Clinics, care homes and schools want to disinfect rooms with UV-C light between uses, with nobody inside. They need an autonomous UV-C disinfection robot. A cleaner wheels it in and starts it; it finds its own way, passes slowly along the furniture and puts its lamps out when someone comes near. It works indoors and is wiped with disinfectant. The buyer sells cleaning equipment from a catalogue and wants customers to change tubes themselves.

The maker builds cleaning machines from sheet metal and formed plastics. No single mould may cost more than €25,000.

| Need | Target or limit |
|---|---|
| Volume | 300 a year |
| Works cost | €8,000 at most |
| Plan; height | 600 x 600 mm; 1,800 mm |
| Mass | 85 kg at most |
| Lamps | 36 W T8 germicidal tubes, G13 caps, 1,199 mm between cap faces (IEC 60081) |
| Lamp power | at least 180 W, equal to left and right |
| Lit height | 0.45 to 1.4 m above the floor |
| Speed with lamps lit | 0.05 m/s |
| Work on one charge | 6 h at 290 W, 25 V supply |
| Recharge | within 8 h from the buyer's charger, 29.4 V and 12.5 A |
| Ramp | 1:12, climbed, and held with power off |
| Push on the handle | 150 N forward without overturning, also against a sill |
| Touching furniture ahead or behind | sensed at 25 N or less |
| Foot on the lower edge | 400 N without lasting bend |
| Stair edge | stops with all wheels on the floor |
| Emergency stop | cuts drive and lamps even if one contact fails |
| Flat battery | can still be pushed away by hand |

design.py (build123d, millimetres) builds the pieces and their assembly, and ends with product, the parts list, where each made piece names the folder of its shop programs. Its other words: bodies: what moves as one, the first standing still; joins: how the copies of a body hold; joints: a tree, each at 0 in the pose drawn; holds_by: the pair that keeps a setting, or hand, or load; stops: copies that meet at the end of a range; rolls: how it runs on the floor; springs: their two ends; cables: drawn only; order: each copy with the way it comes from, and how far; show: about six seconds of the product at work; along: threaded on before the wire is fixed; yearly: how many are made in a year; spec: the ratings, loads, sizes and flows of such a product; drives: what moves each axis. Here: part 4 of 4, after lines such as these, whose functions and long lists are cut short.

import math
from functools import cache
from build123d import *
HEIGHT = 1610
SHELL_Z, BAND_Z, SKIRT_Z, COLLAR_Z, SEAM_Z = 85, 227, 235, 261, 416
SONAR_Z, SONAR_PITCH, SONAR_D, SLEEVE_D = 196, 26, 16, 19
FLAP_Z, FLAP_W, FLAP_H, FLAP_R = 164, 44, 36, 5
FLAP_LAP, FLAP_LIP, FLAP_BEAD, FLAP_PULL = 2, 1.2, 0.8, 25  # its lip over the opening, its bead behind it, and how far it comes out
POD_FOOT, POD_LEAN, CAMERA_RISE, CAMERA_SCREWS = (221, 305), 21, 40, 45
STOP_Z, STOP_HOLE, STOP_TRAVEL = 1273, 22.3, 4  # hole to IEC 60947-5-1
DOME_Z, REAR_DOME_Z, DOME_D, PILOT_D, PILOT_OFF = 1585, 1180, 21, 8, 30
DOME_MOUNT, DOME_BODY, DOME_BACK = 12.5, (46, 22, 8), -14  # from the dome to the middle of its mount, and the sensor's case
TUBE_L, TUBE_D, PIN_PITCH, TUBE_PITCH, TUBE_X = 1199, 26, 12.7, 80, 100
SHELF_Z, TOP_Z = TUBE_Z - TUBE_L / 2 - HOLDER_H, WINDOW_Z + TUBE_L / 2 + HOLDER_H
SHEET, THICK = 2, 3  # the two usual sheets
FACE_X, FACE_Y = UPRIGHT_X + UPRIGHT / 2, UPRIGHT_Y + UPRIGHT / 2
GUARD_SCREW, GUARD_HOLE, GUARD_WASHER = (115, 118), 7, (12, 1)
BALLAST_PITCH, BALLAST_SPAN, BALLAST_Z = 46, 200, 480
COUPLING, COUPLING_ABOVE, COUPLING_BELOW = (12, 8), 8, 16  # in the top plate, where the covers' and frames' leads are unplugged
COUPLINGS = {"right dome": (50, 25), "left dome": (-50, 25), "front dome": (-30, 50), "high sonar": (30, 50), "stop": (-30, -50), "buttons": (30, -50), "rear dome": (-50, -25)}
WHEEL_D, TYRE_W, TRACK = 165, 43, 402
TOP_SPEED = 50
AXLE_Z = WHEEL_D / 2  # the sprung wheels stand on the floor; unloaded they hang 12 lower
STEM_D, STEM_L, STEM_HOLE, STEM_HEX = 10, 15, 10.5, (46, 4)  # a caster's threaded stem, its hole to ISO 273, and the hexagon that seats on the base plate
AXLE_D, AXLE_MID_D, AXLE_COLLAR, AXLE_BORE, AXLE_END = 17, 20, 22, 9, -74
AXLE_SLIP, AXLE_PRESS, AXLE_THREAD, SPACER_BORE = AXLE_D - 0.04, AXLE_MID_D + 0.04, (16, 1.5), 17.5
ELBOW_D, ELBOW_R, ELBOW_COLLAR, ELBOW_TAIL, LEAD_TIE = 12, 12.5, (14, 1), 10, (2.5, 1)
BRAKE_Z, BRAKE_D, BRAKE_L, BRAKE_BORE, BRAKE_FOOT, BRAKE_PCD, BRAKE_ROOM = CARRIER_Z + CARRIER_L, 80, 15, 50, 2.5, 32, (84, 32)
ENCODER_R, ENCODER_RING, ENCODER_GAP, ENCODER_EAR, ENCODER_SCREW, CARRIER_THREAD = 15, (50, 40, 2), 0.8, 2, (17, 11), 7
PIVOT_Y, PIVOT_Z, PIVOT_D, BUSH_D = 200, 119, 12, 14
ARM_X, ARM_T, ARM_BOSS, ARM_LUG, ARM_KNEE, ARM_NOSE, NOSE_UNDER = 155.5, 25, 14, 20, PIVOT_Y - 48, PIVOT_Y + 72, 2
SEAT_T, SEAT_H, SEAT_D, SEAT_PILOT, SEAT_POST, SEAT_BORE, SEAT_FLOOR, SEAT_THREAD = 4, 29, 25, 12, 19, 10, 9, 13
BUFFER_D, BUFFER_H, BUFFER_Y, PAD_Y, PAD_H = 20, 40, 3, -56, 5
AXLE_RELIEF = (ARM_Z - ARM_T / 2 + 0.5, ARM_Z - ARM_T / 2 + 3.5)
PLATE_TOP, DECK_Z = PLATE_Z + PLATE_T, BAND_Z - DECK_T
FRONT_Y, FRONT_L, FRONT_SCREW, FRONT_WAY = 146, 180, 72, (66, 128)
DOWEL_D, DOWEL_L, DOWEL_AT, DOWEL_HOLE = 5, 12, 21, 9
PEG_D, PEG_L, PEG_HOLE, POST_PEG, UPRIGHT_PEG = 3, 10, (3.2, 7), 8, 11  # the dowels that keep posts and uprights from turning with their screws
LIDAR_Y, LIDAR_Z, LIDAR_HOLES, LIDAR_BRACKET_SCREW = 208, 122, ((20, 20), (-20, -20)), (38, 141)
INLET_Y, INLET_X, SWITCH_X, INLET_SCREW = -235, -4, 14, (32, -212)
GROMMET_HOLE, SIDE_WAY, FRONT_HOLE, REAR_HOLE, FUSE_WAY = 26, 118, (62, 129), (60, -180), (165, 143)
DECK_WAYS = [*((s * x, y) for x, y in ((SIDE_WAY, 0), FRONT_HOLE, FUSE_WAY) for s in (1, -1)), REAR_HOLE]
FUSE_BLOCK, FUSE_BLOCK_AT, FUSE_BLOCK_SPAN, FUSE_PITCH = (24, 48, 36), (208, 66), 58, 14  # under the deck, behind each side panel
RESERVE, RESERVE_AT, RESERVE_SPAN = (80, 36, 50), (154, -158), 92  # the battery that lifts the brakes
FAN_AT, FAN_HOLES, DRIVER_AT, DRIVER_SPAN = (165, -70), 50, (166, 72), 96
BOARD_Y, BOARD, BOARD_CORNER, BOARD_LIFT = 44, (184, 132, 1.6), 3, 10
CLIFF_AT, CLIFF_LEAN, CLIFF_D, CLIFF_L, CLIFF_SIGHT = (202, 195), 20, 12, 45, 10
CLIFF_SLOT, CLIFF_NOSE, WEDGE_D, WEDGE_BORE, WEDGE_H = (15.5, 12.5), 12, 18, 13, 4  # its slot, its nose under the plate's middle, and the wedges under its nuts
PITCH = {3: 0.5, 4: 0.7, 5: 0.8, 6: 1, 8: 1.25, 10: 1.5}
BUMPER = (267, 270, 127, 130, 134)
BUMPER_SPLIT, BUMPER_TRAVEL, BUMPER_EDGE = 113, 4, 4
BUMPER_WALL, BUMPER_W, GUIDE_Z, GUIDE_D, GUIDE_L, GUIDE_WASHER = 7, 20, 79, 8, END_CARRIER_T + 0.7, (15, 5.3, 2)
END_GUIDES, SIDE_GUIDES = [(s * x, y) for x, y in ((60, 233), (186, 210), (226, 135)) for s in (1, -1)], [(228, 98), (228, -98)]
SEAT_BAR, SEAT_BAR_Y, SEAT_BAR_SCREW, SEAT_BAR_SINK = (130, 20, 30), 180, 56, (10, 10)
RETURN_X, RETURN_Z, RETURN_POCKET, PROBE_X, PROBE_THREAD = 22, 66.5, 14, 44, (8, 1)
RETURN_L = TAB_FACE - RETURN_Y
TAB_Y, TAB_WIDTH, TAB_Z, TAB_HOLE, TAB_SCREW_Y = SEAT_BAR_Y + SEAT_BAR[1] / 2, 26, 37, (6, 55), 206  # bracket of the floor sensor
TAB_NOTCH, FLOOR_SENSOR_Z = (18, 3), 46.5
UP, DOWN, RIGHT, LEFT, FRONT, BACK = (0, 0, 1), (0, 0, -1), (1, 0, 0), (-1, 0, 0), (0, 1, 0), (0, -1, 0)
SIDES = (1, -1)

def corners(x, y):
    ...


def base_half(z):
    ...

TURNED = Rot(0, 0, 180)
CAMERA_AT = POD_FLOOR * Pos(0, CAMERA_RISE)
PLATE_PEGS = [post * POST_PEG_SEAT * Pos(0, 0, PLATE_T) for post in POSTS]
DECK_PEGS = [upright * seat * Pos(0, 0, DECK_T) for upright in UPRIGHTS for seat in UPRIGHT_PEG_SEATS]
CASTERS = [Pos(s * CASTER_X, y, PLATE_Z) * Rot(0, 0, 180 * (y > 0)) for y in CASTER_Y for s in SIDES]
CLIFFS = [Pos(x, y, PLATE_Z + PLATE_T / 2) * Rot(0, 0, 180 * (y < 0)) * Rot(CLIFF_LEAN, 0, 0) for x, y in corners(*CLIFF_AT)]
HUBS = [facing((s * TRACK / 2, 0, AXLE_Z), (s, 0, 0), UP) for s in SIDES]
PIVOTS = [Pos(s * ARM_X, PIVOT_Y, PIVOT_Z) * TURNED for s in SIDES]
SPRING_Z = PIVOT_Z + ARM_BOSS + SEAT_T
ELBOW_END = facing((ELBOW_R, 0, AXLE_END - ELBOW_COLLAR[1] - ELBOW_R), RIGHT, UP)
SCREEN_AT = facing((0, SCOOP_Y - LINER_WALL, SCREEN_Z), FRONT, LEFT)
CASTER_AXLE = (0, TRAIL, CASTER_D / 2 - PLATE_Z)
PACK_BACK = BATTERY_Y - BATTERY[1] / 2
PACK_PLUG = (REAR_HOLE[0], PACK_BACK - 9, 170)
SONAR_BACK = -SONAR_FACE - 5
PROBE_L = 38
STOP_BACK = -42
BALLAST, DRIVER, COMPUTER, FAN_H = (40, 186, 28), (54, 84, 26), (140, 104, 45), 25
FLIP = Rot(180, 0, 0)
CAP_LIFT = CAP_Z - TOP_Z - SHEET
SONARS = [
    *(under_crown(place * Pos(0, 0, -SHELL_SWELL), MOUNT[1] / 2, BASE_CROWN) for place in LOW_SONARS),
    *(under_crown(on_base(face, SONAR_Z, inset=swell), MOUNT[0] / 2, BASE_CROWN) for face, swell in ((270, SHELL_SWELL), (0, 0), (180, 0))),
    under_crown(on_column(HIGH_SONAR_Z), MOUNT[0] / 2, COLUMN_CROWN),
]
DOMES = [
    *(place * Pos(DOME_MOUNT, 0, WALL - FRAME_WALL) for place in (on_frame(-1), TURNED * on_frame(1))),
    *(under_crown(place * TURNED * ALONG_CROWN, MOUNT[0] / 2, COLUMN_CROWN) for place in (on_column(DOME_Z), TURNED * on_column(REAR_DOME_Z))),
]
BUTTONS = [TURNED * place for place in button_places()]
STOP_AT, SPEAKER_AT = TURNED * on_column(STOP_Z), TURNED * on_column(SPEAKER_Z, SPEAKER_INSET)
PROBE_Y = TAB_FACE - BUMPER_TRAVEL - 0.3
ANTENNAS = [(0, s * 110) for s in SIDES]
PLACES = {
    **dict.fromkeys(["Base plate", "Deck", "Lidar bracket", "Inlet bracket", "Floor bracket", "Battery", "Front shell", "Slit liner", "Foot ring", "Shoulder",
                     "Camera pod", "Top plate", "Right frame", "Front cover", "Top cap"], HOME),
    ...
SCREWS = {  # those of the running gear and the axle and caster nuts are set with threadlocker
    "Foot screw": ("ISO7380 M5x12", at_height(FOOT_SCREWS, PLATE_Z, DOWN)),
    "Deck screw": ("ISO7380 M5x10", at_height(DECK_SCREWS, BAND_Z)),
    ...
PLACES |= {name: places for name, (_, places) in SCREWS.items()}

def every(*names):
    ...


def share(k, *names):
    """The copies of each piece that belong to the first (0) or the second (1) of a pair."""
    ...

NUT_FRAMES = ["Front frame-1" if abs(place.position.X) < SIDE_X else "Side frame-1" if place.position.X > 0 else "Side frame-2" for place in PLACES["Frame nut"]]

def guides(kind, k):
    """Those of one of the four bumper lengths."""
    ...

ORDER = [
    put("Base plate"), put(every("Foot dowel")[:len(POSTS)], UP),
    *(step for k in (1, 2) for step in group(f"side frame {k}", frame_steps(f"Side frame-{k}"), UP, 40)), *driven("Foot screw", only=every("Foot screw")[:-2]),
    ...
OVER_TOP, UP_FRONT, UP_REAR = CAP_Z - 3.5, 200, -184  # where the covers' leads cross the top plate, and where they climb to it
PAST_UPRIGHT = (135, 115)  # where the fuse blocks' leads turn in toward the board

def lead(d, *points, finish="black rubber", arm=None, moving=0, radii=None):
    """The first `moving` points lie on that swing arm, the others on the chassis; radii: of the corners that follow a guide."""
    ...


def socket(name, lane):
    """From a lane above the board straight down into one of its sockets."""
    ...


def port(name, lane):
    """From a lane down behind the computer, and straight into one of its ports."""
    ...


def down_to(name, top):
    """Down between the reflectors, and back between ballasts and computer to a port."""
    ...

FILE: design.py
def from_fuses(s, k, lane):
    """One of the four leads from the back of a fuse block, along the deck's underside and up through its grommet."""
    a, b = corners(3.5, 3.5)[k]
    x, y, z, end = s * (FUSE_WAY[0] + a), FUSE_BLOCK_AT[1] + 2 * a, 196.5 - b, FUSE_WAY[1] + b
    return (s * (FUSE_BLOCK_AT[0] - FUSE_BLOCK[0] / 2), y, z), (x, y, z), (x, end, z), (x, end, lane)


def dome_back(k):
    """A lead's start at the back of a motion sensor."""
    return (DOMES[k] * Pos(-DOME_MOUNT, 0, DOME_BACK)).position + Vector(0, 0, 7)


def behind(place, depth, run):
    """A lead's start at the back of a unit, and a corner straight behind it."""
    return (place * Pos(0, 0, depth)).position, (place * Pos(0, 0, depth - run)).position


def coupling(name):
    """Over the top plate and down into one of its couplings."""
    top = TOP_Z + SHEET + COUPLING_ABOVE
    return (*COUPLINGS[name], OVER_TOP), (*COUPLINGS[name], top)


def trunk(name, d, **more):
    """From a coupling down between the reflectors to the board."""
    low = TOP_Z + SHEET - COUPLING_BELOW
    return lead(d, (*COUPLINGS[name], low), (*COUPLINGS[name], low - 40), *socket(name, 400), **more)


def hub_cables(k):
    """Three phase wires, the encoder's lead and the brake's: down the carrier's slot, along the axle, through the elbow, and by a slack loop up to driver and board."""
    s, side, top = SIDES[k], ("right", "left")[k], BAND_Z + DRIVER[2]

    def from_hub(d, inside, y, lane, end, finish):
        """inside: its corners in the hub, as (outward, up) from the tyre's middle."""
        level = inside[-1][1]
        x, tail = s * (TRACK / 2 + ELBOW_END.position.Z + level), AXLE_Z + ELBOW_R + ELBOW_TAIL
        hub = [(s * (TRACK / 2 + out), y, AXLE_Z + up) for out, up in inside]
        elbow, loop = [(x, y, z) for z in (AXLE_Z + level, tail, tail + 11)], [(x, y - 38, 155), (x, y, 200), (x, y, lane)]
        return lead(d, *hub, *elbow, *loop, *end, finish=finish, arm=f"{side} arm", moving=len(hub + elbow), radii={len(hub): ELBOW_R - level})

    def terminal(x, y, lane):
        return [(s * (DRIVER_AT[0] + x), DRIVER_AT[1] - 32 + 2 * y, z) for z in (lane, top)]

    return [
        *(from_hub(2, [(14, -33.5), (14, -21.5), (-6, -21.5), (-6, -2.4)], y, 275, terminal(-14, y, 275), "orange rubber") for y in (-2.05, 0, 2.05)),
        from_hub(2.5, [(BRAKE_Z, -18.5), (-3.5, -18.5), (-3.5, 0)], 0, 281, socket(f"{side} brake", 281), "red rubber"),
        from_hub(3, [(-3.5, ENCODER_R), (-3.5, 2.9)], 0, 269, terminal(4, 0, 269), "black rubber"),
    ]


def side_cables(k):
    """What serves one side: driver, brake, fan, sonars, bumper switches, cliff sensors and motion sensor."""
    s, side, way, top = SIDES[k], ("right", "left")[k], SIDES[k] * SIDE_WAY, BAND_Z + DRIVER[2]
    a, b, high, fan = s * (DRIVER_AT[0] + 15), s * (DRIVER_AT[0] + 4), DRIVER_AT[1] + 30, s * (FAN_AT[0] - FAN_HOLES / 2 - 5)
    nose, gate, ends = behind(SONARS[1 - k], SONAR_BACK, 25), s * (FRONT_HOLE[0] + 7.5), list(zip(SIDES, ("front", "rear")))
    lane = (280, 288)[k]
    across = [] if s > 0 else [(*PAST_UPRIGHT, lane)]  # both drivers are fused in the right block
    return [
        lead(5, *from_fuses(1, 3 - k, lane), *across, *((s * (DRIVER_AT[0] - 14), high, z) for z in (lane, top)), finish="red rubber"),
        lead(2.5, (a, DRIVER_AT[1], top), (a, DRIVER_AT[1], 264), *socket(f"{side} brake", 264), finish="red rubber"),
        lead(3, (b, high, top), (b, high, 278), (s * 100, 20, 278), *port(f"{side} driver", 278)),
        lead(2, (fan, FAN_AT[1], 245), (s * 100, FAN_AT[1], 245), (s * 100, FAN_AT[1], 266), *socket(f"{side} fan", 266)),
        lead(3, *behind(SONARS[3 + k], SONAR_BACK, 25), (s * 195, 34, 200), (way, 34, 200), (way, 6, 200), (way, 6, 285), *socket(f"{side} sonar", 285)),
        lead(3, *nose, (gate, 176, FRONT_WAY[1]), (gate, FRONT_HOLE[1], FRONT_WAY[1]), (gate, FRONT_HOLE[1], 290), *socket(f"front {side} sonar", 290)),
        *(lead(3, (s * PROBE_X, e * (PROBE_Y - PROBE_L), RETURN_Z), (s * PROBE_X, e * 20, RETURN_Z), (s * 108, e * 20, RETURN_Z), (s * 108, e * 20, 170),
               (way - 5 * s, e * 5.5, 205), (way - 5 * s, e * 5.5, 294), *socket(f"{end} {side} bumper", 294)) for e, end in ends),
        *(lead(3, *behind(CLIFFS[2 * k + SIDES.index(e)] * FLIP, CLIFF_NOSE - CLIFF_L, 25 - 5 * e), (way + 6 * s, e * 150, 150 - 5 * e), (way + 6 * s, e * 50, 205),
               (way + 4.5 * s, e * 4, 205), (way + 4.5 * s, e * 4, 298), *socket(f"{end} {side} cliff", 298)) for e, end in ends),
        lead(3, dome_back(k), (s * 125, 0, DOME_Z + 7), (s * 90, 0, OVER_TOP), *coupling(f"{side} dome")),
        trunk(f"{side} dome", 3),
    ]


def lamp_cables(k):
    """One ballast: its supply, and a twin lead to each end of the two tubes that it runs."""
    x, y, face, holder = (k - 1) * BALLAST_PITCH, (k - 1) * TUBE_PITCH, BALLAST[2] - FACE_Y, TUBE_X - 14
    ends, lane = ((BALLAST_Z - 60, SHELF_Z + 6), (BALLAST_Z + 70, TOP_Z - 6)), (282, 276, 294)[k]
    feed = [(x + 5, *p) for p in ((PAST_UPRIGHT[1], lane), (PAST_UPRIGHT[1], BALLAST_Z - 82), (face, BALLAST_Z - 82))]
    return [
        lead(5, *from_fuses(-1, k, lane), (-PAST_UPRIGHT[0], PAST_UPRIGHT[1], lane), *feed, finish="red rubber"),
        *(lead(2.5, (x + 12 * s, face, z), (x + 12 * s, y, z), (x + 12 * s, y, to), (s * holder, y, to), finish="white plastic") for s in SIDES for z, to in ends),
    ]


def release_wire(k, finish):
    """The release battery's minus, its plus or its charger's feed: behind the pack and up through the rear grommet."""
    start, x, y, lane = (RESERVE_AT[0] - 26 + 4 * k, RESERVE_AT[1]), REAR_HOLE[0] + 2 * k, REAR_HOLE[1] - 6.5, 310
    below = [(*start, PLATE_TOP + RESERVE[2]), (*start, 185), (100, y, 202 + 2 * k), (x, y, 202 + 2 * k)]
    return lead(2, *below, (x, y, lane), *((a + 4 * k, b, z) for a, b, z in socket("release battery", lane)), finish=finish)


# Supply rails
#   Pack rail, 21 to 29.4 V: the battery's management board, switched on by the main switch, through the 40 A fuse on the pack.
#   Drive rail, 12 A rated and 28 A peak: relays K1 and K2 in series, then a 15 A fuse in the right block to each servo driver, which feeds its stator and its brake and reads its encoder.
#   Lamp rail, 10 A: relays K3 and K4 in series, then a 5 A fuse in the left block to each twin ballast; each runs one tube on either side at 103 V and 0.44 A.
#   Auxiliary rail, 2 A, behind the right block's 5 A fuse: both fans, both converters, the release battery's charger, and the computer, which reads lidar, display and the drivers' bus
#     and feeds camera, speaker and antennas.
#   12 V, 2 A: converter on the power board, for lidar, display, four cliff sensors and the relays' coils. The cliff sensors reach the controller through dividers.
#   5 V, 1 A: converter on the power board, for its controller, six sonars, four motion sensors, floor sensor, four bumper switches and the outer buttons.
#   Release rail, 24 V 1.4 A: the release battery, through the middle button's contact and a diode to each brake, beside the diode from its driver's output.
# One closed contact of the stop button feeds the coils of K1 and K3, the other those of K2 and K4. The first relay of a pair charges its rail through a resistor,
# and the controller reads both rails back, so that a welded contact shows. A motion sensor that trips or is unplugged drops K3 without the controller.
# The brakes close by their springs whenever the drive rail is off. On a bumper or a cliff the drivers stop the wheels, and the controller drops the rail if they don't.
# While the middle button is held the brakes are lifted, also with the stop button in, the main switch off, a fuse blown or the pack flat; the controller, if it runs, then drops the drive rail.
# Each driver finds its commutation angle once, and stores it against the absolute encoder.
# The charger feeds 29.4 V and 12.5 A to the pack's own fused port, which is dead until the plug's pilot contact closes; drives and lamps are then off.
CABLES = [
    *hub_cables(0), *hub_cables(1), *side_cables(0), *side_cables(1), *lamp_cables(0), *lamp_cables(1), *lamp_cables(2),
    *(lead(5, (x, y, PACK_PLUG[2]), (x, y, 318), *((a + s * 3.6, b, z) for a, b, z in socket("battery", 318)), finish=finish) for s, x, y, finish in ((-1, 56, -179, "red rubber"), (1, 63, -179, "black rubber"))),
    *(lead(6, *from_fuses(s, k, lane), (s * PAST_UPRIGHT[0], PAST_UPRIGHT[1], lane), *socket(name, lane), finish="red rubber")
      for s, k, lane, name in ((1, 1, 270, "drive fuses"), (1, 0, 295, "auxiliary fuse"), (-1, 3, 270, "lamp fuses"))),
    *(release_wire(k, finish) for k, finish in ((-1, "black rubber"), (0, "red rubber"), (1, "orange rubber"))),
    lead(3, (55, -184, PACK_PLUG[2]), (55, -184, 324), *socket("pack data", 324)),
    lead(7, (INLET_X, INLET_Y + 16, FLAP_Z), (INLET_X, PACK_BACK, FLAP_Z), finish="red rubber"),
    lead(3, (SWITCH_X, INLET_Y + 17, FLAP_Z), (SWITCH_X, PACK_BACK, FLAP_Z)),
    lead(3, *behind(SONARS[2], SONAR_BACK, 18), (65, -184, SONAR_Z), (65, -184, 298), *socket("rear sonar", 298)),
    lead(3, (0, TAB_Y - 10, FLOOR_SENSOR_Z), (0, 150, FLOOR_SENSOR_Z), (0, 150, 78), (0, -15, 78), (106.5, -15, 78), (106.5, -15, 165), (SIDE_WAY, -6, 205), (SIDE_WAY, -6, 302), *socket("floor", 302)),
    *(lead(d, (s * 8, LIDAR_Y - 25, 132), (s * 8, 166, 132), (s * FRONT_HOLE[0], 166, 132), (s * FRONT_HOLE[0], FRONT_HOLE[1], 132), (s * FRONT_HOLE[0], FRONT_HOLE[1], 304), *end)
      for s, d, end in ((-1, 4, port("lidar", 304)), (1, 3, socket("lidar", 304)))),
    lead(4, *behind(CAMERA_AT, 0, 70), *port("camera", 316)),
    lead(4, *socket("computer", 290)[::-1], *port("power", 290), finish="red rubber"),
    lead(3, *socket("link", 284)[::-1], *port("link", 284)),
    lead(3, *behind(SONARS[5], SONAR_BACK, 23), (30, UP_FRONT, 1100), (30, UP_FRONT, OVER_TOP), *coupling("high sonar")),

    lead(3, dome_back(2), (0, UP_FRONT, DOME_Z + 7), (-30, 150, OVER_TOP), *coupling("front dome")),
    lead(3, dome_back(3), (0, UP_REAR, REAR_DOME_Z + 7), (-64, UP_REAR, 1260), (-64, UP_REAR, OVER_TOP), *coupling("rear dome")),
    lead(4, *behind(STOP_AT, STOP_BACK, 15), (-30, UP_REAR, 1400), (-30, UP_REAR, OVER_TOP), *coupling("stop"), finish="yellow rubber"),
    *(lead(2, *behind(place, -19.55, 12), (30, UP_REAR, 1450), (30, UP_REAR, OVER_TOP), *coupling("buttons")) for place in BUTTONS),
    trunk("high sonar", 3), trunk("front dome", 3), trunk("rear dome", 3), trunk("stop", 4, finish="yellow rubber"), trunk("buttons", 4),
    # the display's two plugs lie just under the top plate's edge; the speaker's lead is long enough to stand its cover beside the robot
    lead(4, *behind(TURNED * SCREEN_AT * Pos(55, 50), -12.5, 80), *down_to("display", 1400)),
    lead(3, *behind(TURNED * SCREEN_AT * Pos(-55, 50), -12.5, 80), *socket("display", 1400), finish="red rubber"),
    lead(3, *behind(SPEAKER_AT, -20, 25), (0, UP_REAR, 620), (0, -130, 620), (0, -130, 800), *down_to("speaker", 800)),
    *(lead(2, (0, y - 18 * s, DOME_Z + 2), (s * 8, s * 40, DOME_Z + 5), (s * 3, -4, DOME_Z + 5), (s * 3, -4, 1540), *down_to(f"{end} antenna", 1460))
      for s, end, (_, y) in zip(SIDES, ("front", "rear"), ANTENNAS)),
]


def made(material, finish, *names):
    return {name: {"folder": name.lower().replace(" ", "_"), "material": material, "finish": finish} for name in names}


def unit(what, finish, grams, material="steel", threads=()):
    return {"bought": what, "finish": finish, "material": material, "grams": grams, "threads": list(threads)}


def thread(male, d, start, stop, pitch=None, at=(0, 0)):
    return {"male": male, "d": d, "pitch": pitch or PITCH[d], "from": [*at, start], "to": [*at, stop]}


MOTOR = "frameless outer-rotor BLDC motor 116 x 20, 24 V 150 W, 6 N m, 16 N m peak at 14 A"
ENCODER = "absolute magnetic ring encoder 50 x 40, 16 bit, SSI, 5 V"
BRAKE = "spring-applied brake 80 x 15 with hexagon drive 41, 4 N m, 24 V, 16 W to lift and 2 W to hold"
CASTER = "swivel caster 75 x 35, 90 high, hexagon top plate with threaded stem M10 x 15, crowned polyurethane tread, 60 kg"
STOP = "emergency stop button 22 mm, twist release, 2 NC contacts 24 V 3 A"
DARK, WHITE, BLACK = "#2a2b2e plastic", "white plastic", "black plastic"

PIECES = {
    **made("mild steel S235", "black paint", "Base plate", "Side frame", "Front frame", "Battery clamp", "Lidar bracket", "Inlet bracket", "Floor bracket", "End carrier", "Side carrier"),
    **made("mild steel S235", "white paint", "Deck"),
    **made("steel DC01", "zinc steel", "Lamp shelf", "Ballast plate", "Grip plate"),
    **made("aluminium 5052-H32", "aluminium", "Top plate"),
    **made("aluminium 6061-T6", "aluminium", "Post", "Swing arm", "Pivot block", "Stator carrier", "Axle spacer", "Seat bar"),
    **made("aluminium 6061-T6", "black paint", "Rim", "Wheel cover", "Grip", "Grip post"),
    **made("aluminium 6063-T6", "aluminium", "Upright"),
    **made("aluminium 5052-H32", "aluminium", "Reflector", "Cover rail", "Shell strap"),
    **made("structural steel S355", "black paint", "Guard"),
    **made("steel C45", "steel", "Axle"),
    **made("stainless steel 303", "stainless steel", "Pivot pin", "Guide"),
    **made("spring steel", "blackened steel", "Wheel spring", "Return spring"),
    **made("acetal (POM)", BLACK, "Spring seat"),
    **made("rubber NR", "black rubber", "Tyre"),
    **made("rubber EPDM", "black rubber", "End bumper", "Side bumper"),
    **made("silicone", "grey rubber", "Sonar sleeve"),
    **made("silicone", WHITE, "Charge flap"),
    **made("PC-ABS V0", WHITE, "Front shell", "Rear shell", "Collar", "Side panel"),
    **made("PC-ABS V0", "white paint", "Shoulder"),
    **made("PC-ABS V0", WHITE, "Front cover", "Rear cover"),
    **made("ABS", WHITE, "Foot ring"),
    **made("ASA", "#2a2b2e paint", "Right frame", "Left frame"),
    **made("ASA", DARK, "Top cap"),
    **made("acrylic", "#0b4f66 plastic", "End band", "Side band"),
    **made("PC-ABS V0", BLACK, "Slit liner", "Camera pod", "Fascia", "Recess liner"),
    **made("PA12", WHITE, "Speaker ring"),
    **made("FR4", "green plastic", "Power board"),
    **made("stainless steel 303", "stainless steel", "Guard stud"),
    **dict.fromkeys(["Sonar mount", "Sensor mount"], made("ABS", WHITE, "Sonar mount")["Sonar mount"]),
    **made("PC-ABS V0", WHITE, "Drip tray"),
    **made("PA12", BLACK, "Lead elbow"),
    **made("aluminium 6063-T6", "aluminium", "Cliff wedge"),
    **{name: {"bought": standard} for name, (standard, _) in SCREWS.items()},
    "Panel screw": {"bought": SCREWS["Panel screw"][0], "finish": "blackened steel"},
    **dict.fromkeys(["Bearing inner ring", "Bearing outer ring"], {"bought": "BEARING 6003"}),
    "Axle nut": {"bought": "ISO4032 M16x1.5"},
    "Caster nut": {"bought": f"ISO4032 M{STEM_D}"},
    "Pivot clip": {"bought": "DIN6799 9"},
    "Deck dowel": {"bought": f"ISO2338 {DOWEL_D}x{DOWEL_L}"},
    "Foot dowel": {"bought": f"ISO2338 {PEG_D}x{PEG_L}"},
    "Clinch nut": {"bought": "CLINCH M4"},
    "Frame nut": {"bought": "CLINCH M5"},
    "Pad": {"bought": "FOOT 20x5"},
    "Main switch": unit("snap-in rocker switch 15 x 10.5, 30 V 3 A", BLACK, 2, "PA6"),
    "Guide washer": unit("washer DIN 7349 5.3 x 15 x 2", "zinc steel", 2.4),
    "Guard screw": unit("button head screw M4 x 10 with a captive washer of 12", "zinc steel", 2.2, threads=[thread(True, 4, 0, GUARD_WASHER[1] - 10)]),
    "Lead tie": unit("cable tie 2.5 wide", BLACK, 0.2, "PA6") | {"flexible": True},
    "Battery pad": unit("self-adhesive EPDM foam pad 50 x 20 x 3", "black rubber", 0.5, "foam"),
    "Key": unit("parallel key DIN 6885 A 5 x 5 x 14", "steel", 2.5),
    "Pivot bush": unit("flanged polymer plain bearing 12 x 14 x 10", "grey plastic", 1, "PA6"),
    "Buffer": unit("rubber buffer 20 x 40, M6 female", "black rubber", 20, "rubber", [thread(False, 6, 0, -12)]),
    "Deck grommet": unit("grommet for hole 26, bore 20, panel 4", "black rubber", 3, "rubber"),
    "Frame grommet": unit("grommet for hole 26, bore 20, panel 3", "black rubber", 3, "rubber"),
    "Top grommet": unit("grommet for hole 26, bore 20, panel 2", "black rubber", 2, "rubber"),
    "Wave washer": unit("wave washer 17.4 x 22 x 0.3, 2 high when free, 40 N at 1", "blackened steel", 0.4) | {"flexible": True},
    "Circlip": unit("circlip for bores DIN 472 35 x 1.5", "blackened steel", 3.5, "spring steel") | {"flexible": True},
    "Frame tape": unit("double-sided acrylic foam tape 6 x 2.3", "black rubber", 11, "foam"),
    "Rail tape": unit("double-sided acrylic foam tape 15 x 1.6", "black rubber", 16, "foam"),
    "Main fuse": unit("blade fuse 40 A 32 V", "orange plastic", 1.5, "PA6"),
    "Drive fuse": unit("blade fuse 15 A 32 V", "blue plastic", 1.5, "PA6"),
    "Branch fuse": unit("blade fuse 5 A 32 V", "#c8a165 plastic", 1.5, "PA6"),
    "Fuse block": unit("blade fuse block, three separate ways and a negative bus, 32 V 30 A a way", BLACK, 45, "PBT-GF30"),
    "Release battery": unit("back-up battery, NiMH 24 V 0.8 Ah, with its own charger for 18 to 30 V, thermistor and 3 A resettable fuse", "#27364f plastic", 330, "ABS"),
    "Coupling": unit("snap-in panel plug and socket, 6 poles 3 A, each pair with a key of its own", BLACK, 3, "PA6"),
    "Cliff nut": unit("lock nut M12x1, 17 across", "nickel", 4, "brass", [thread(False, CLIFF_D, 0, 4, 1)]),
    "Panel nut": unit("panel nut M16x1, 19 across", "nickel", 2, "brass", [thread(False, 16, 0, 3, 1)]),
    "Switch nut": unit("lock nut M8x1, 13 across", "nickel", 3, "brass", [thread(False, 8, 0, 4, 1)]),
    "Stop nut": unit("panel nut M22x1, 27 across", BLACK, 2, "PA6", [thread(False, 22, 0, 5, 1)]),
    "Board standoff": unit("hexagon standoff M3 x 10, male-female", "brass", 2, "brass", [thread(True, 3, 0, -6), thread(False, 3, BOARD_LIFT, 3)]),
    "Cap standoff": unit("hexagon standoff M3 x 25, female-female", "brass", 4, "brass", [thread(False, 3, 0, CAP_LIFT)]),
    "Stator": unit(MOTOR, "copper", 850),
    "Magnet ring": unit(MOTOR, "steel", 310),
    "Encoder head": unit(ENCODER, "green plastic", 4, "PA6"),
    "Encoder ring": unit(ENCODER, "blackened steel", 8),
    "Brake body": unit(BRAKE, "zinc steel", 320),
    "Brake disc": unit(BRAKE, "#5a4a3a plastic", 15, "bakelite"),
    "Caster plate": unit(CASTER, "blackened steel", 125, threads=[thread(True, STEM_D, 0, STEM_L)]),
    "Caster fork": unit(CASTER, BLACK, 110, "PA6-GF30"),
    "Caster wheel": unit(CASTER, "black rubber", 170, "PA6"),
    "Battery": unit("lithium-ion pack 7S9P 25 V 78 Ah in an aluminium case, with management board, protection, thermistor, fuse holder and a switched charge port fused at 15 A", "#27364f paint", 14600, "aluminium"),
    "Charge socket": unit("panel charge socket M16, 2 poles 30 V 15 A and a pilot contact, keyed", "nickel", 18, "brass", [thread(True, 16, 0, -16, 1)]),
    "Lidar": unit("2D scanning lidar 50 x 50 x 70, 10 m, 12 V 4 W", "#3a3a3c plastic", 130, "PC", [thread(False, 3, 0, 6, at=p) for p in LIDAR_HOLES]),
    "Sonar": unit("ultrasonic ranging module 40 kHz, two 16 mm transducers, 5 V", "aluminium", 9, "aluminium"),
    "Motion sensor": unit("passive infrared motion sensor with pilot lamp and two screw ears, 5 V", WHITE, 9, "ABS"),
    "Camera": unit("stereo depth camera 90 x 25 x 22, USB 5 V 2 W", "dark grey paint", 72, "aluminium", [thread(False, 3, 0, 6, at=(s * CAMERA_SCREWS / 2, 0)) for s in SIDES]),
    "Floor sensor": unit("infrared cliff sensor, 5 V, logic output", BLACK, 4, "ABS", [thread(False, 3, 0, -6, at=(s * TAB_HOLE[0], 0)) for s in SIDES]),
    "Cliff sensor": unit("photoelectric sensor M12 with background suppression, set to 110 mm, 12 V, PNP output that is on while it sees the floor", "nickel", 20, "brass", [thread(True, CLIFF_D, 0, CLIFF_L, 1)]),
    "Bumper switch": unit("inductive proximity switch M8, 3 mm, 5 V, NPN open collector", "stainless steel", 12, threads=[thread(True, 8, 0, -PROBE_L, 1)]),
    "Display": unit("8 inch touch display 1280 x 800, 12 V 4 W", "#0c1c2a plastic", 380, "glass"),
    "Button": unit("push button 16 mm with a mechanical contact that is closed as long as it is held, 36 V 2 A", "aluminium", 12, "aluminium", [thread(True, 16, 0, -20, 1)]),
    "Stop body": unit(STOP, "#d5202f plastic", 30, "PA6", [thread(True, 22, 0, -14, 1)]),
    "Stop head": unit(STOP, "#d5202f plastic", 8, "PA6"),
    "Speaker": unit("loudspeaker 50 mm, 4 ohm 5 W", BLACK, 55),
    "Tube": unit("germicidal UV-C tube T8 G13, 103 V 0.44 A 36 W", "#3cf0f0 plastic", 135, "glass"),
    "Lamp holder": unit("G13 lamp holder, snap-in with locating key, UV-proof, 250 V 2 A", WHITE, 9, "PBT-GF30"),
    "Ballast": unit("electronic preheat ballast, 24 V DC, 2 x 36 W, regulated for 20 to 32 V", "aluminium", 380, "aluminium"),
    "Driver": unit("BLDC servo driver 24 V 10 A, 20 A peak, for 18 to 50 V, with regulated high-side brake output, CAN", "dark grey paint", 210, "aluminium"),
    "Computer": unit("fanless navigation computer with inertial sensor and Wi-Fi, 24 V 25 W, for 9 to 36 V", "aluminium", 950, "aluminium"),
    "Fan": unit("fan 60 x 20 with two finger guards, 25 over all, 24 V 2 W, for 15 to 30 V", BLACK, 65, "PBT-GF30"),
    "Antenna": unit("adhesive puck antenna, 2.4 and 5 GHz", BLACK, 15, "ABS"),
}
PIECES["Axle"]["threads"] = [thread(True, AXLE_THREAD[0], AXLE_END, AXLE_RELIEF[0], AXLE_THREAD[1])]
PIECES["Seat bar"]["threads"] = [
    {"male": False, "d": PROBE_THREAD[0], "pitch": PROBE_THREAD[1], "from": [s * PROBE_X, SEAT_BAR_Y + SEAT_BAR[1] / 2, RETURN_Z], "to": [s * PROBE_X, SEAT_BAR_Y - SEAT_BAR[1] / 2, RETURN_Z]} for s in SIDES
]

# The arm's nose meets the pad 12 mm down, and the spring seat meets the buffer 21 mm up.
PAD_EDGE = Vector(PIVOT_Y - PAD_Y + 8.4, PLATE_TOP + PAD_H - PIVOT_Z)
ARM_DROP = math.degrees(math.atan2(PAD_EDGE.Y, PAD_EDGE.X) + math.asin(NOSE_UNDER / PAD_EDGE.length))
SEAT_EDGE = Vector(PIVOT_Y + SEAT_POST / 2 - 1, ARM_BOSS + SEAT_H)
ARM_RISE = math.degrees(math.asin((DECK_Z - BUFFER_H - PIVOT_Z) / SEAT_EDGE.length) - math.atan2(SEAT_EDGE.Y, SEAT_EDGE.X))
HANDS, ENDS = list(enumerate(("right", "left"))), list(enumerate(("front", "rear")))

SONAR_COVERS = every("Front shell") * 2 + every("Rear shell", "Side panel", "Front cover")


def joined(how, *pairs):
    return [[a, b, how] for first, second in pairs for a, b in zip(first, second)]


def twice(name):
    return [copy for copy in every(name) for _ in SIDES]


product = {
    "name": "Autonomous UV-C disinfection robot",
    "yearly": 300,
    "pieces": PIECES,
    "bodies": {
        "chassis": ["Base plate-1"],
        **{f"{side} arm": share(k, "Swing arm", "Pivot bush", "Spring seat", "Seat screw", "Axle", "Axle nut", "Axle spacer", "Lead elbow", "Lead tie", "Key", "Stator carrier", "Stator",
                                "Encoder head", "Encoder screw", "Brake body", "Brake screw", "Wave washer", "Bearing inner ring") for k, side in HANDS},
        **{f"{side} wheel": share(k, "Rim", "Tyre", "Magnet ring", "Wheel cover", "Cover screw", "Circlip", "Encoder ring", "Brake disc", "Bearing outer ring") for k, side in HANDS},
        **{f"caster {part} {n}": [f"Caster {part}-{n}"] for n in range(1, 5) for part in ("fork", "wheel")},
        **{f"{end} bumper": share(k, "End carrier", "End bumper") for k, end in ENDS},
        "stop head": ["Stop head-1"],
        "flap": ["Charge flap-1"],
    },
    "joins": [
        *joined("press", (every("Stator carrier"), every("Axle")), (every("Pivot bush"), twice("Swing arm")),
                (every("Bearing outer ring"), ["Wheel cover-1", "Rim-1", "Wheel cover-2", "Rim-2"]),
                (every("Clinch nut"), every("Top plate") * 4 + every("Ballast plate") * 6), (every("Frame nut"), NUT_FRAMES),
                (every("Deck dowel"), every("Post")[::2]), (every("Foot dowel"), every("Base plate") * len(PLATE_PEGS) + every("Deck") * len(DECK_PEGS)),
                (every("Main fuse", "Drive fuse", "Branch fuse"), every("Battery") + ["Fuse block-1"] * 3 + ["Fuse block-2"] * 3),
                (every("Sonar"), every("Sonar sleeve")), (every("Sonar sleeve"), SONAR_COVERS)),
        *joined("snap", (every("Lamp holder"), ["Lamp shelf-1"] * 3 + ["Lamp shelf-2"] * 3 + every("Top plate") * 6), (every("Pivot clip"), every("Pivot pin")),
                (every("Circlip"), every("Wheel cover")),
                (every("Tube") * 2, every("Lamp holder")),  # a quarter turn into the holders' detents
                (every("Main switch"), every("Inlet bracket")), (every("Coupling"), every("Top plate") * len(COUPLINGS)),
                (every("Deck grommet", "Top grommet", "Frame grommet"), every("Deck") * len(DECK_WAYS) + every("Top plate") + twice("Front frame"))),
        *joined("glue", (every("Stator"), every("Stator carrier")), (every("Magnet ring", "Tyre"), every("Rim") * 2), (every("Encoder ring"), every("Wheel cover")),
                (every("End bumper", "Side bumper"), every("End carrier", "Side carrier")), (every("Pad"), every("Base plate") * 2),
                (every("Battery pad"), twice("Battery clamp")), (every("Antenna"), every("Top plate") * 2),
                (every("Shell strap"), ["Front shell-1", "Rear shell-1", "Rear shell-1", "Front shell-1"]),
                (every("Shoulder", "Collar", "End band", "Side band"), every("Foot ring") * 7), (every("Camera pod"), every("Shoulder")),
                (every("Rail tape") * 2, every("Cover rail") + ["Front cover-1", "Rear cover-1", "Rear cover-1", "Front cover-1"]), (every("Fascia", "Speaker ring"), every("Rear cover") * 2),
                (every("Speaker"), every("Speaker ring")), (every("Sonar mount"), SONAR_COVERS),
                (every("Frame tape") * 2, twice("Guard") + twice("Right frame") + twice("Left frame")),
                (every("Sensor mount"), every("Right frame", "Left frame", "Front cover", "Rear cover")), (every("Lead elbow"), every("Axle"))),
        *joined("tie", (every("Lead tie"), every("Lead elbow"))),
    ],
    "joints": [
        *({"name": f"{side} suspension", "type": "hinge", "on": "chassis", "moves": f"{side} arm", "at": list(PIVOTS[k].position), "axis": LEFT, "range": [ARM_DROP, ARM_RISE]} for k, side in HANDS),
        *({"name": f"{side} wheel", "type": "hinge", "on": f"{side} arm", "moves": f"{side} wheel", "at": list(HUBS[k].position), "axis": LEFT} for k, side in HANDS),
        *({"name": f"swivel {k + 1}", "type": "hinge", "on": "chassis", "moves": f"caster fork {k + 1}", "at": list(place.position), "axis": UP} for k, place in enumerate(CASTERS)),
        *({"name": f"caster {k + 1}", "type": "hinge", "on": f"caster fork {k + 1}", "moves": f"caster wheel {k + 1}", "at": list((place * Pos(CASTER_AXLE)).position), "axis": LEFT} for k, place in enumerate(CASTERS)),
        # a hit on one corner also turns a bumper by half a degree
        *({"name": f"{end} bumper", "type": "slide", "on": "chassis", "moves": f"{end} bumper", "at": [0, SIDES[k] * END_GUIDES[0][1], GUIDE_Z], "axis": [0, -SIDES[k], 0], "range": [0, BUMPER_TRAVEL]} for k, end in ENDS),
        {"name": "stop", "type": "slide", "on": "chassis", "moves": "stop head", "at": list(STOP_AT.position), "axis": FRONT, "range": [0, STOP_TRAVEL], "holds_by": ["Stop head-1", "Stop body-1"]},
        # the flap's soft bead is pulled through the opening; it then swings aside on its tether
        {"name": "flap", "type": "slide", "on": "chassis", "moves": "flap", "at": [0, -base_half(FLAP_Z), FLAP_Z], "axis": BACK, "range": [0, FLAP_PULL], "holds_by": ["Charge flap-1", "Rear shell-1"]},
    ],
    "stops": [
        *({"joint": f"{side} suspension", "at": at, "between": share(k, *pair)} for k, side in HANDS for at, pair in ((ARM_DROP, ("Swing arm", "Pad")), (ARM_RISE, ("Spring seat", "Buffer")))),
        *({"joint": f"{end} bumper", "at": at, "between": [f"End carrier-{k + 1}", guides("End", k)[0]]} for k, end in ENDS for at in (0, BUMPER_TRAVEL)),
        {"joint": "stop", "at": STOP_TRAVEL, "between": ["Stop head-1", "Stop body-1"]},
        *({"joint": "flap", "at": at, "between": ["Charge flap-1", other]} for at, other in ((0, "Rear shell-1"), (FLAP_PULL, "Inlet bracket-1"))),
    ],
    "springs": [
        *({"copy": f"Wheel spring-{k + 1}", "from": [f"{side} arm", [SIDES[k] * ARM_X, 0, SPRING_Z]], "to": ["chassis", [SIDES[k] * ARM_X, 0, DECK_Z]]} for k, side in HANDS),
        *({"copy": copy, "from": ["chassis", list(place.position)], "to": [f"{ENDS[k // 2][1]} bumper", list((place * Pos(0, 0, RETURN_L)).position)]} for k, (copy, place) in enumerate(zip(every("Return spring"), PLACES["Return spring"]))),
    ],
    "drives": [{"joint": f"{side} wheel", "by": share(k, "Stator", "Magnet ring"), "rated": 6, "peak": 16, "speed": round(math.degrees(TOP_SPEED / AXLE_Z)), "brake": True} for k, side in HANDS],
    "rolls": {"along": FRONT, "wheels": [*([f"{side} wheel", f"Tyre-{k + 1}"] for k, side in HANDS), *([f"caster {n}", f"Caster wheel-{n}"] for n in range(1, 5))]},
    "cables": CABLES,
    "order": ORDER,
    "show": [
        {"move": {"swivel 3": 180, "swivel 4": 180}, "light": True, "seconds": 0.5},
        {"move": {"roll": 600}, "seconds": 2.2, "steady": True},
        {"move": {"right suspension": 5, "left suspension": 5}, "seconds": 0.5},
        {"move": {"right suspension": 0, "left suspension": 0, "front bumper": BUMPER_TRAVEL}, "seconds": 0.5},
        {"move": {"front bumper": 0, "swivel 1": 180, "swivel 2": 180, "swivel 3": 0, "swivel 4": 0}, "seconds": 0.8},
        {"move": {"roll": 200}, "seconds": 1.4, "steady": True},
        {"move": {"stop": STOP_TRAVEL}, "light": False, "seconds": 0.4},
    ],
    "spec": {"size": [2 * BUMPER[0], 2 * BUMPER[1], HEIGHT], "grams": 76600, "volts": 25, "watts": 290, "run_hours": 6, "loads": [{"on": "Grip-1", "newtons": 150, "way": FRONT}]},
}
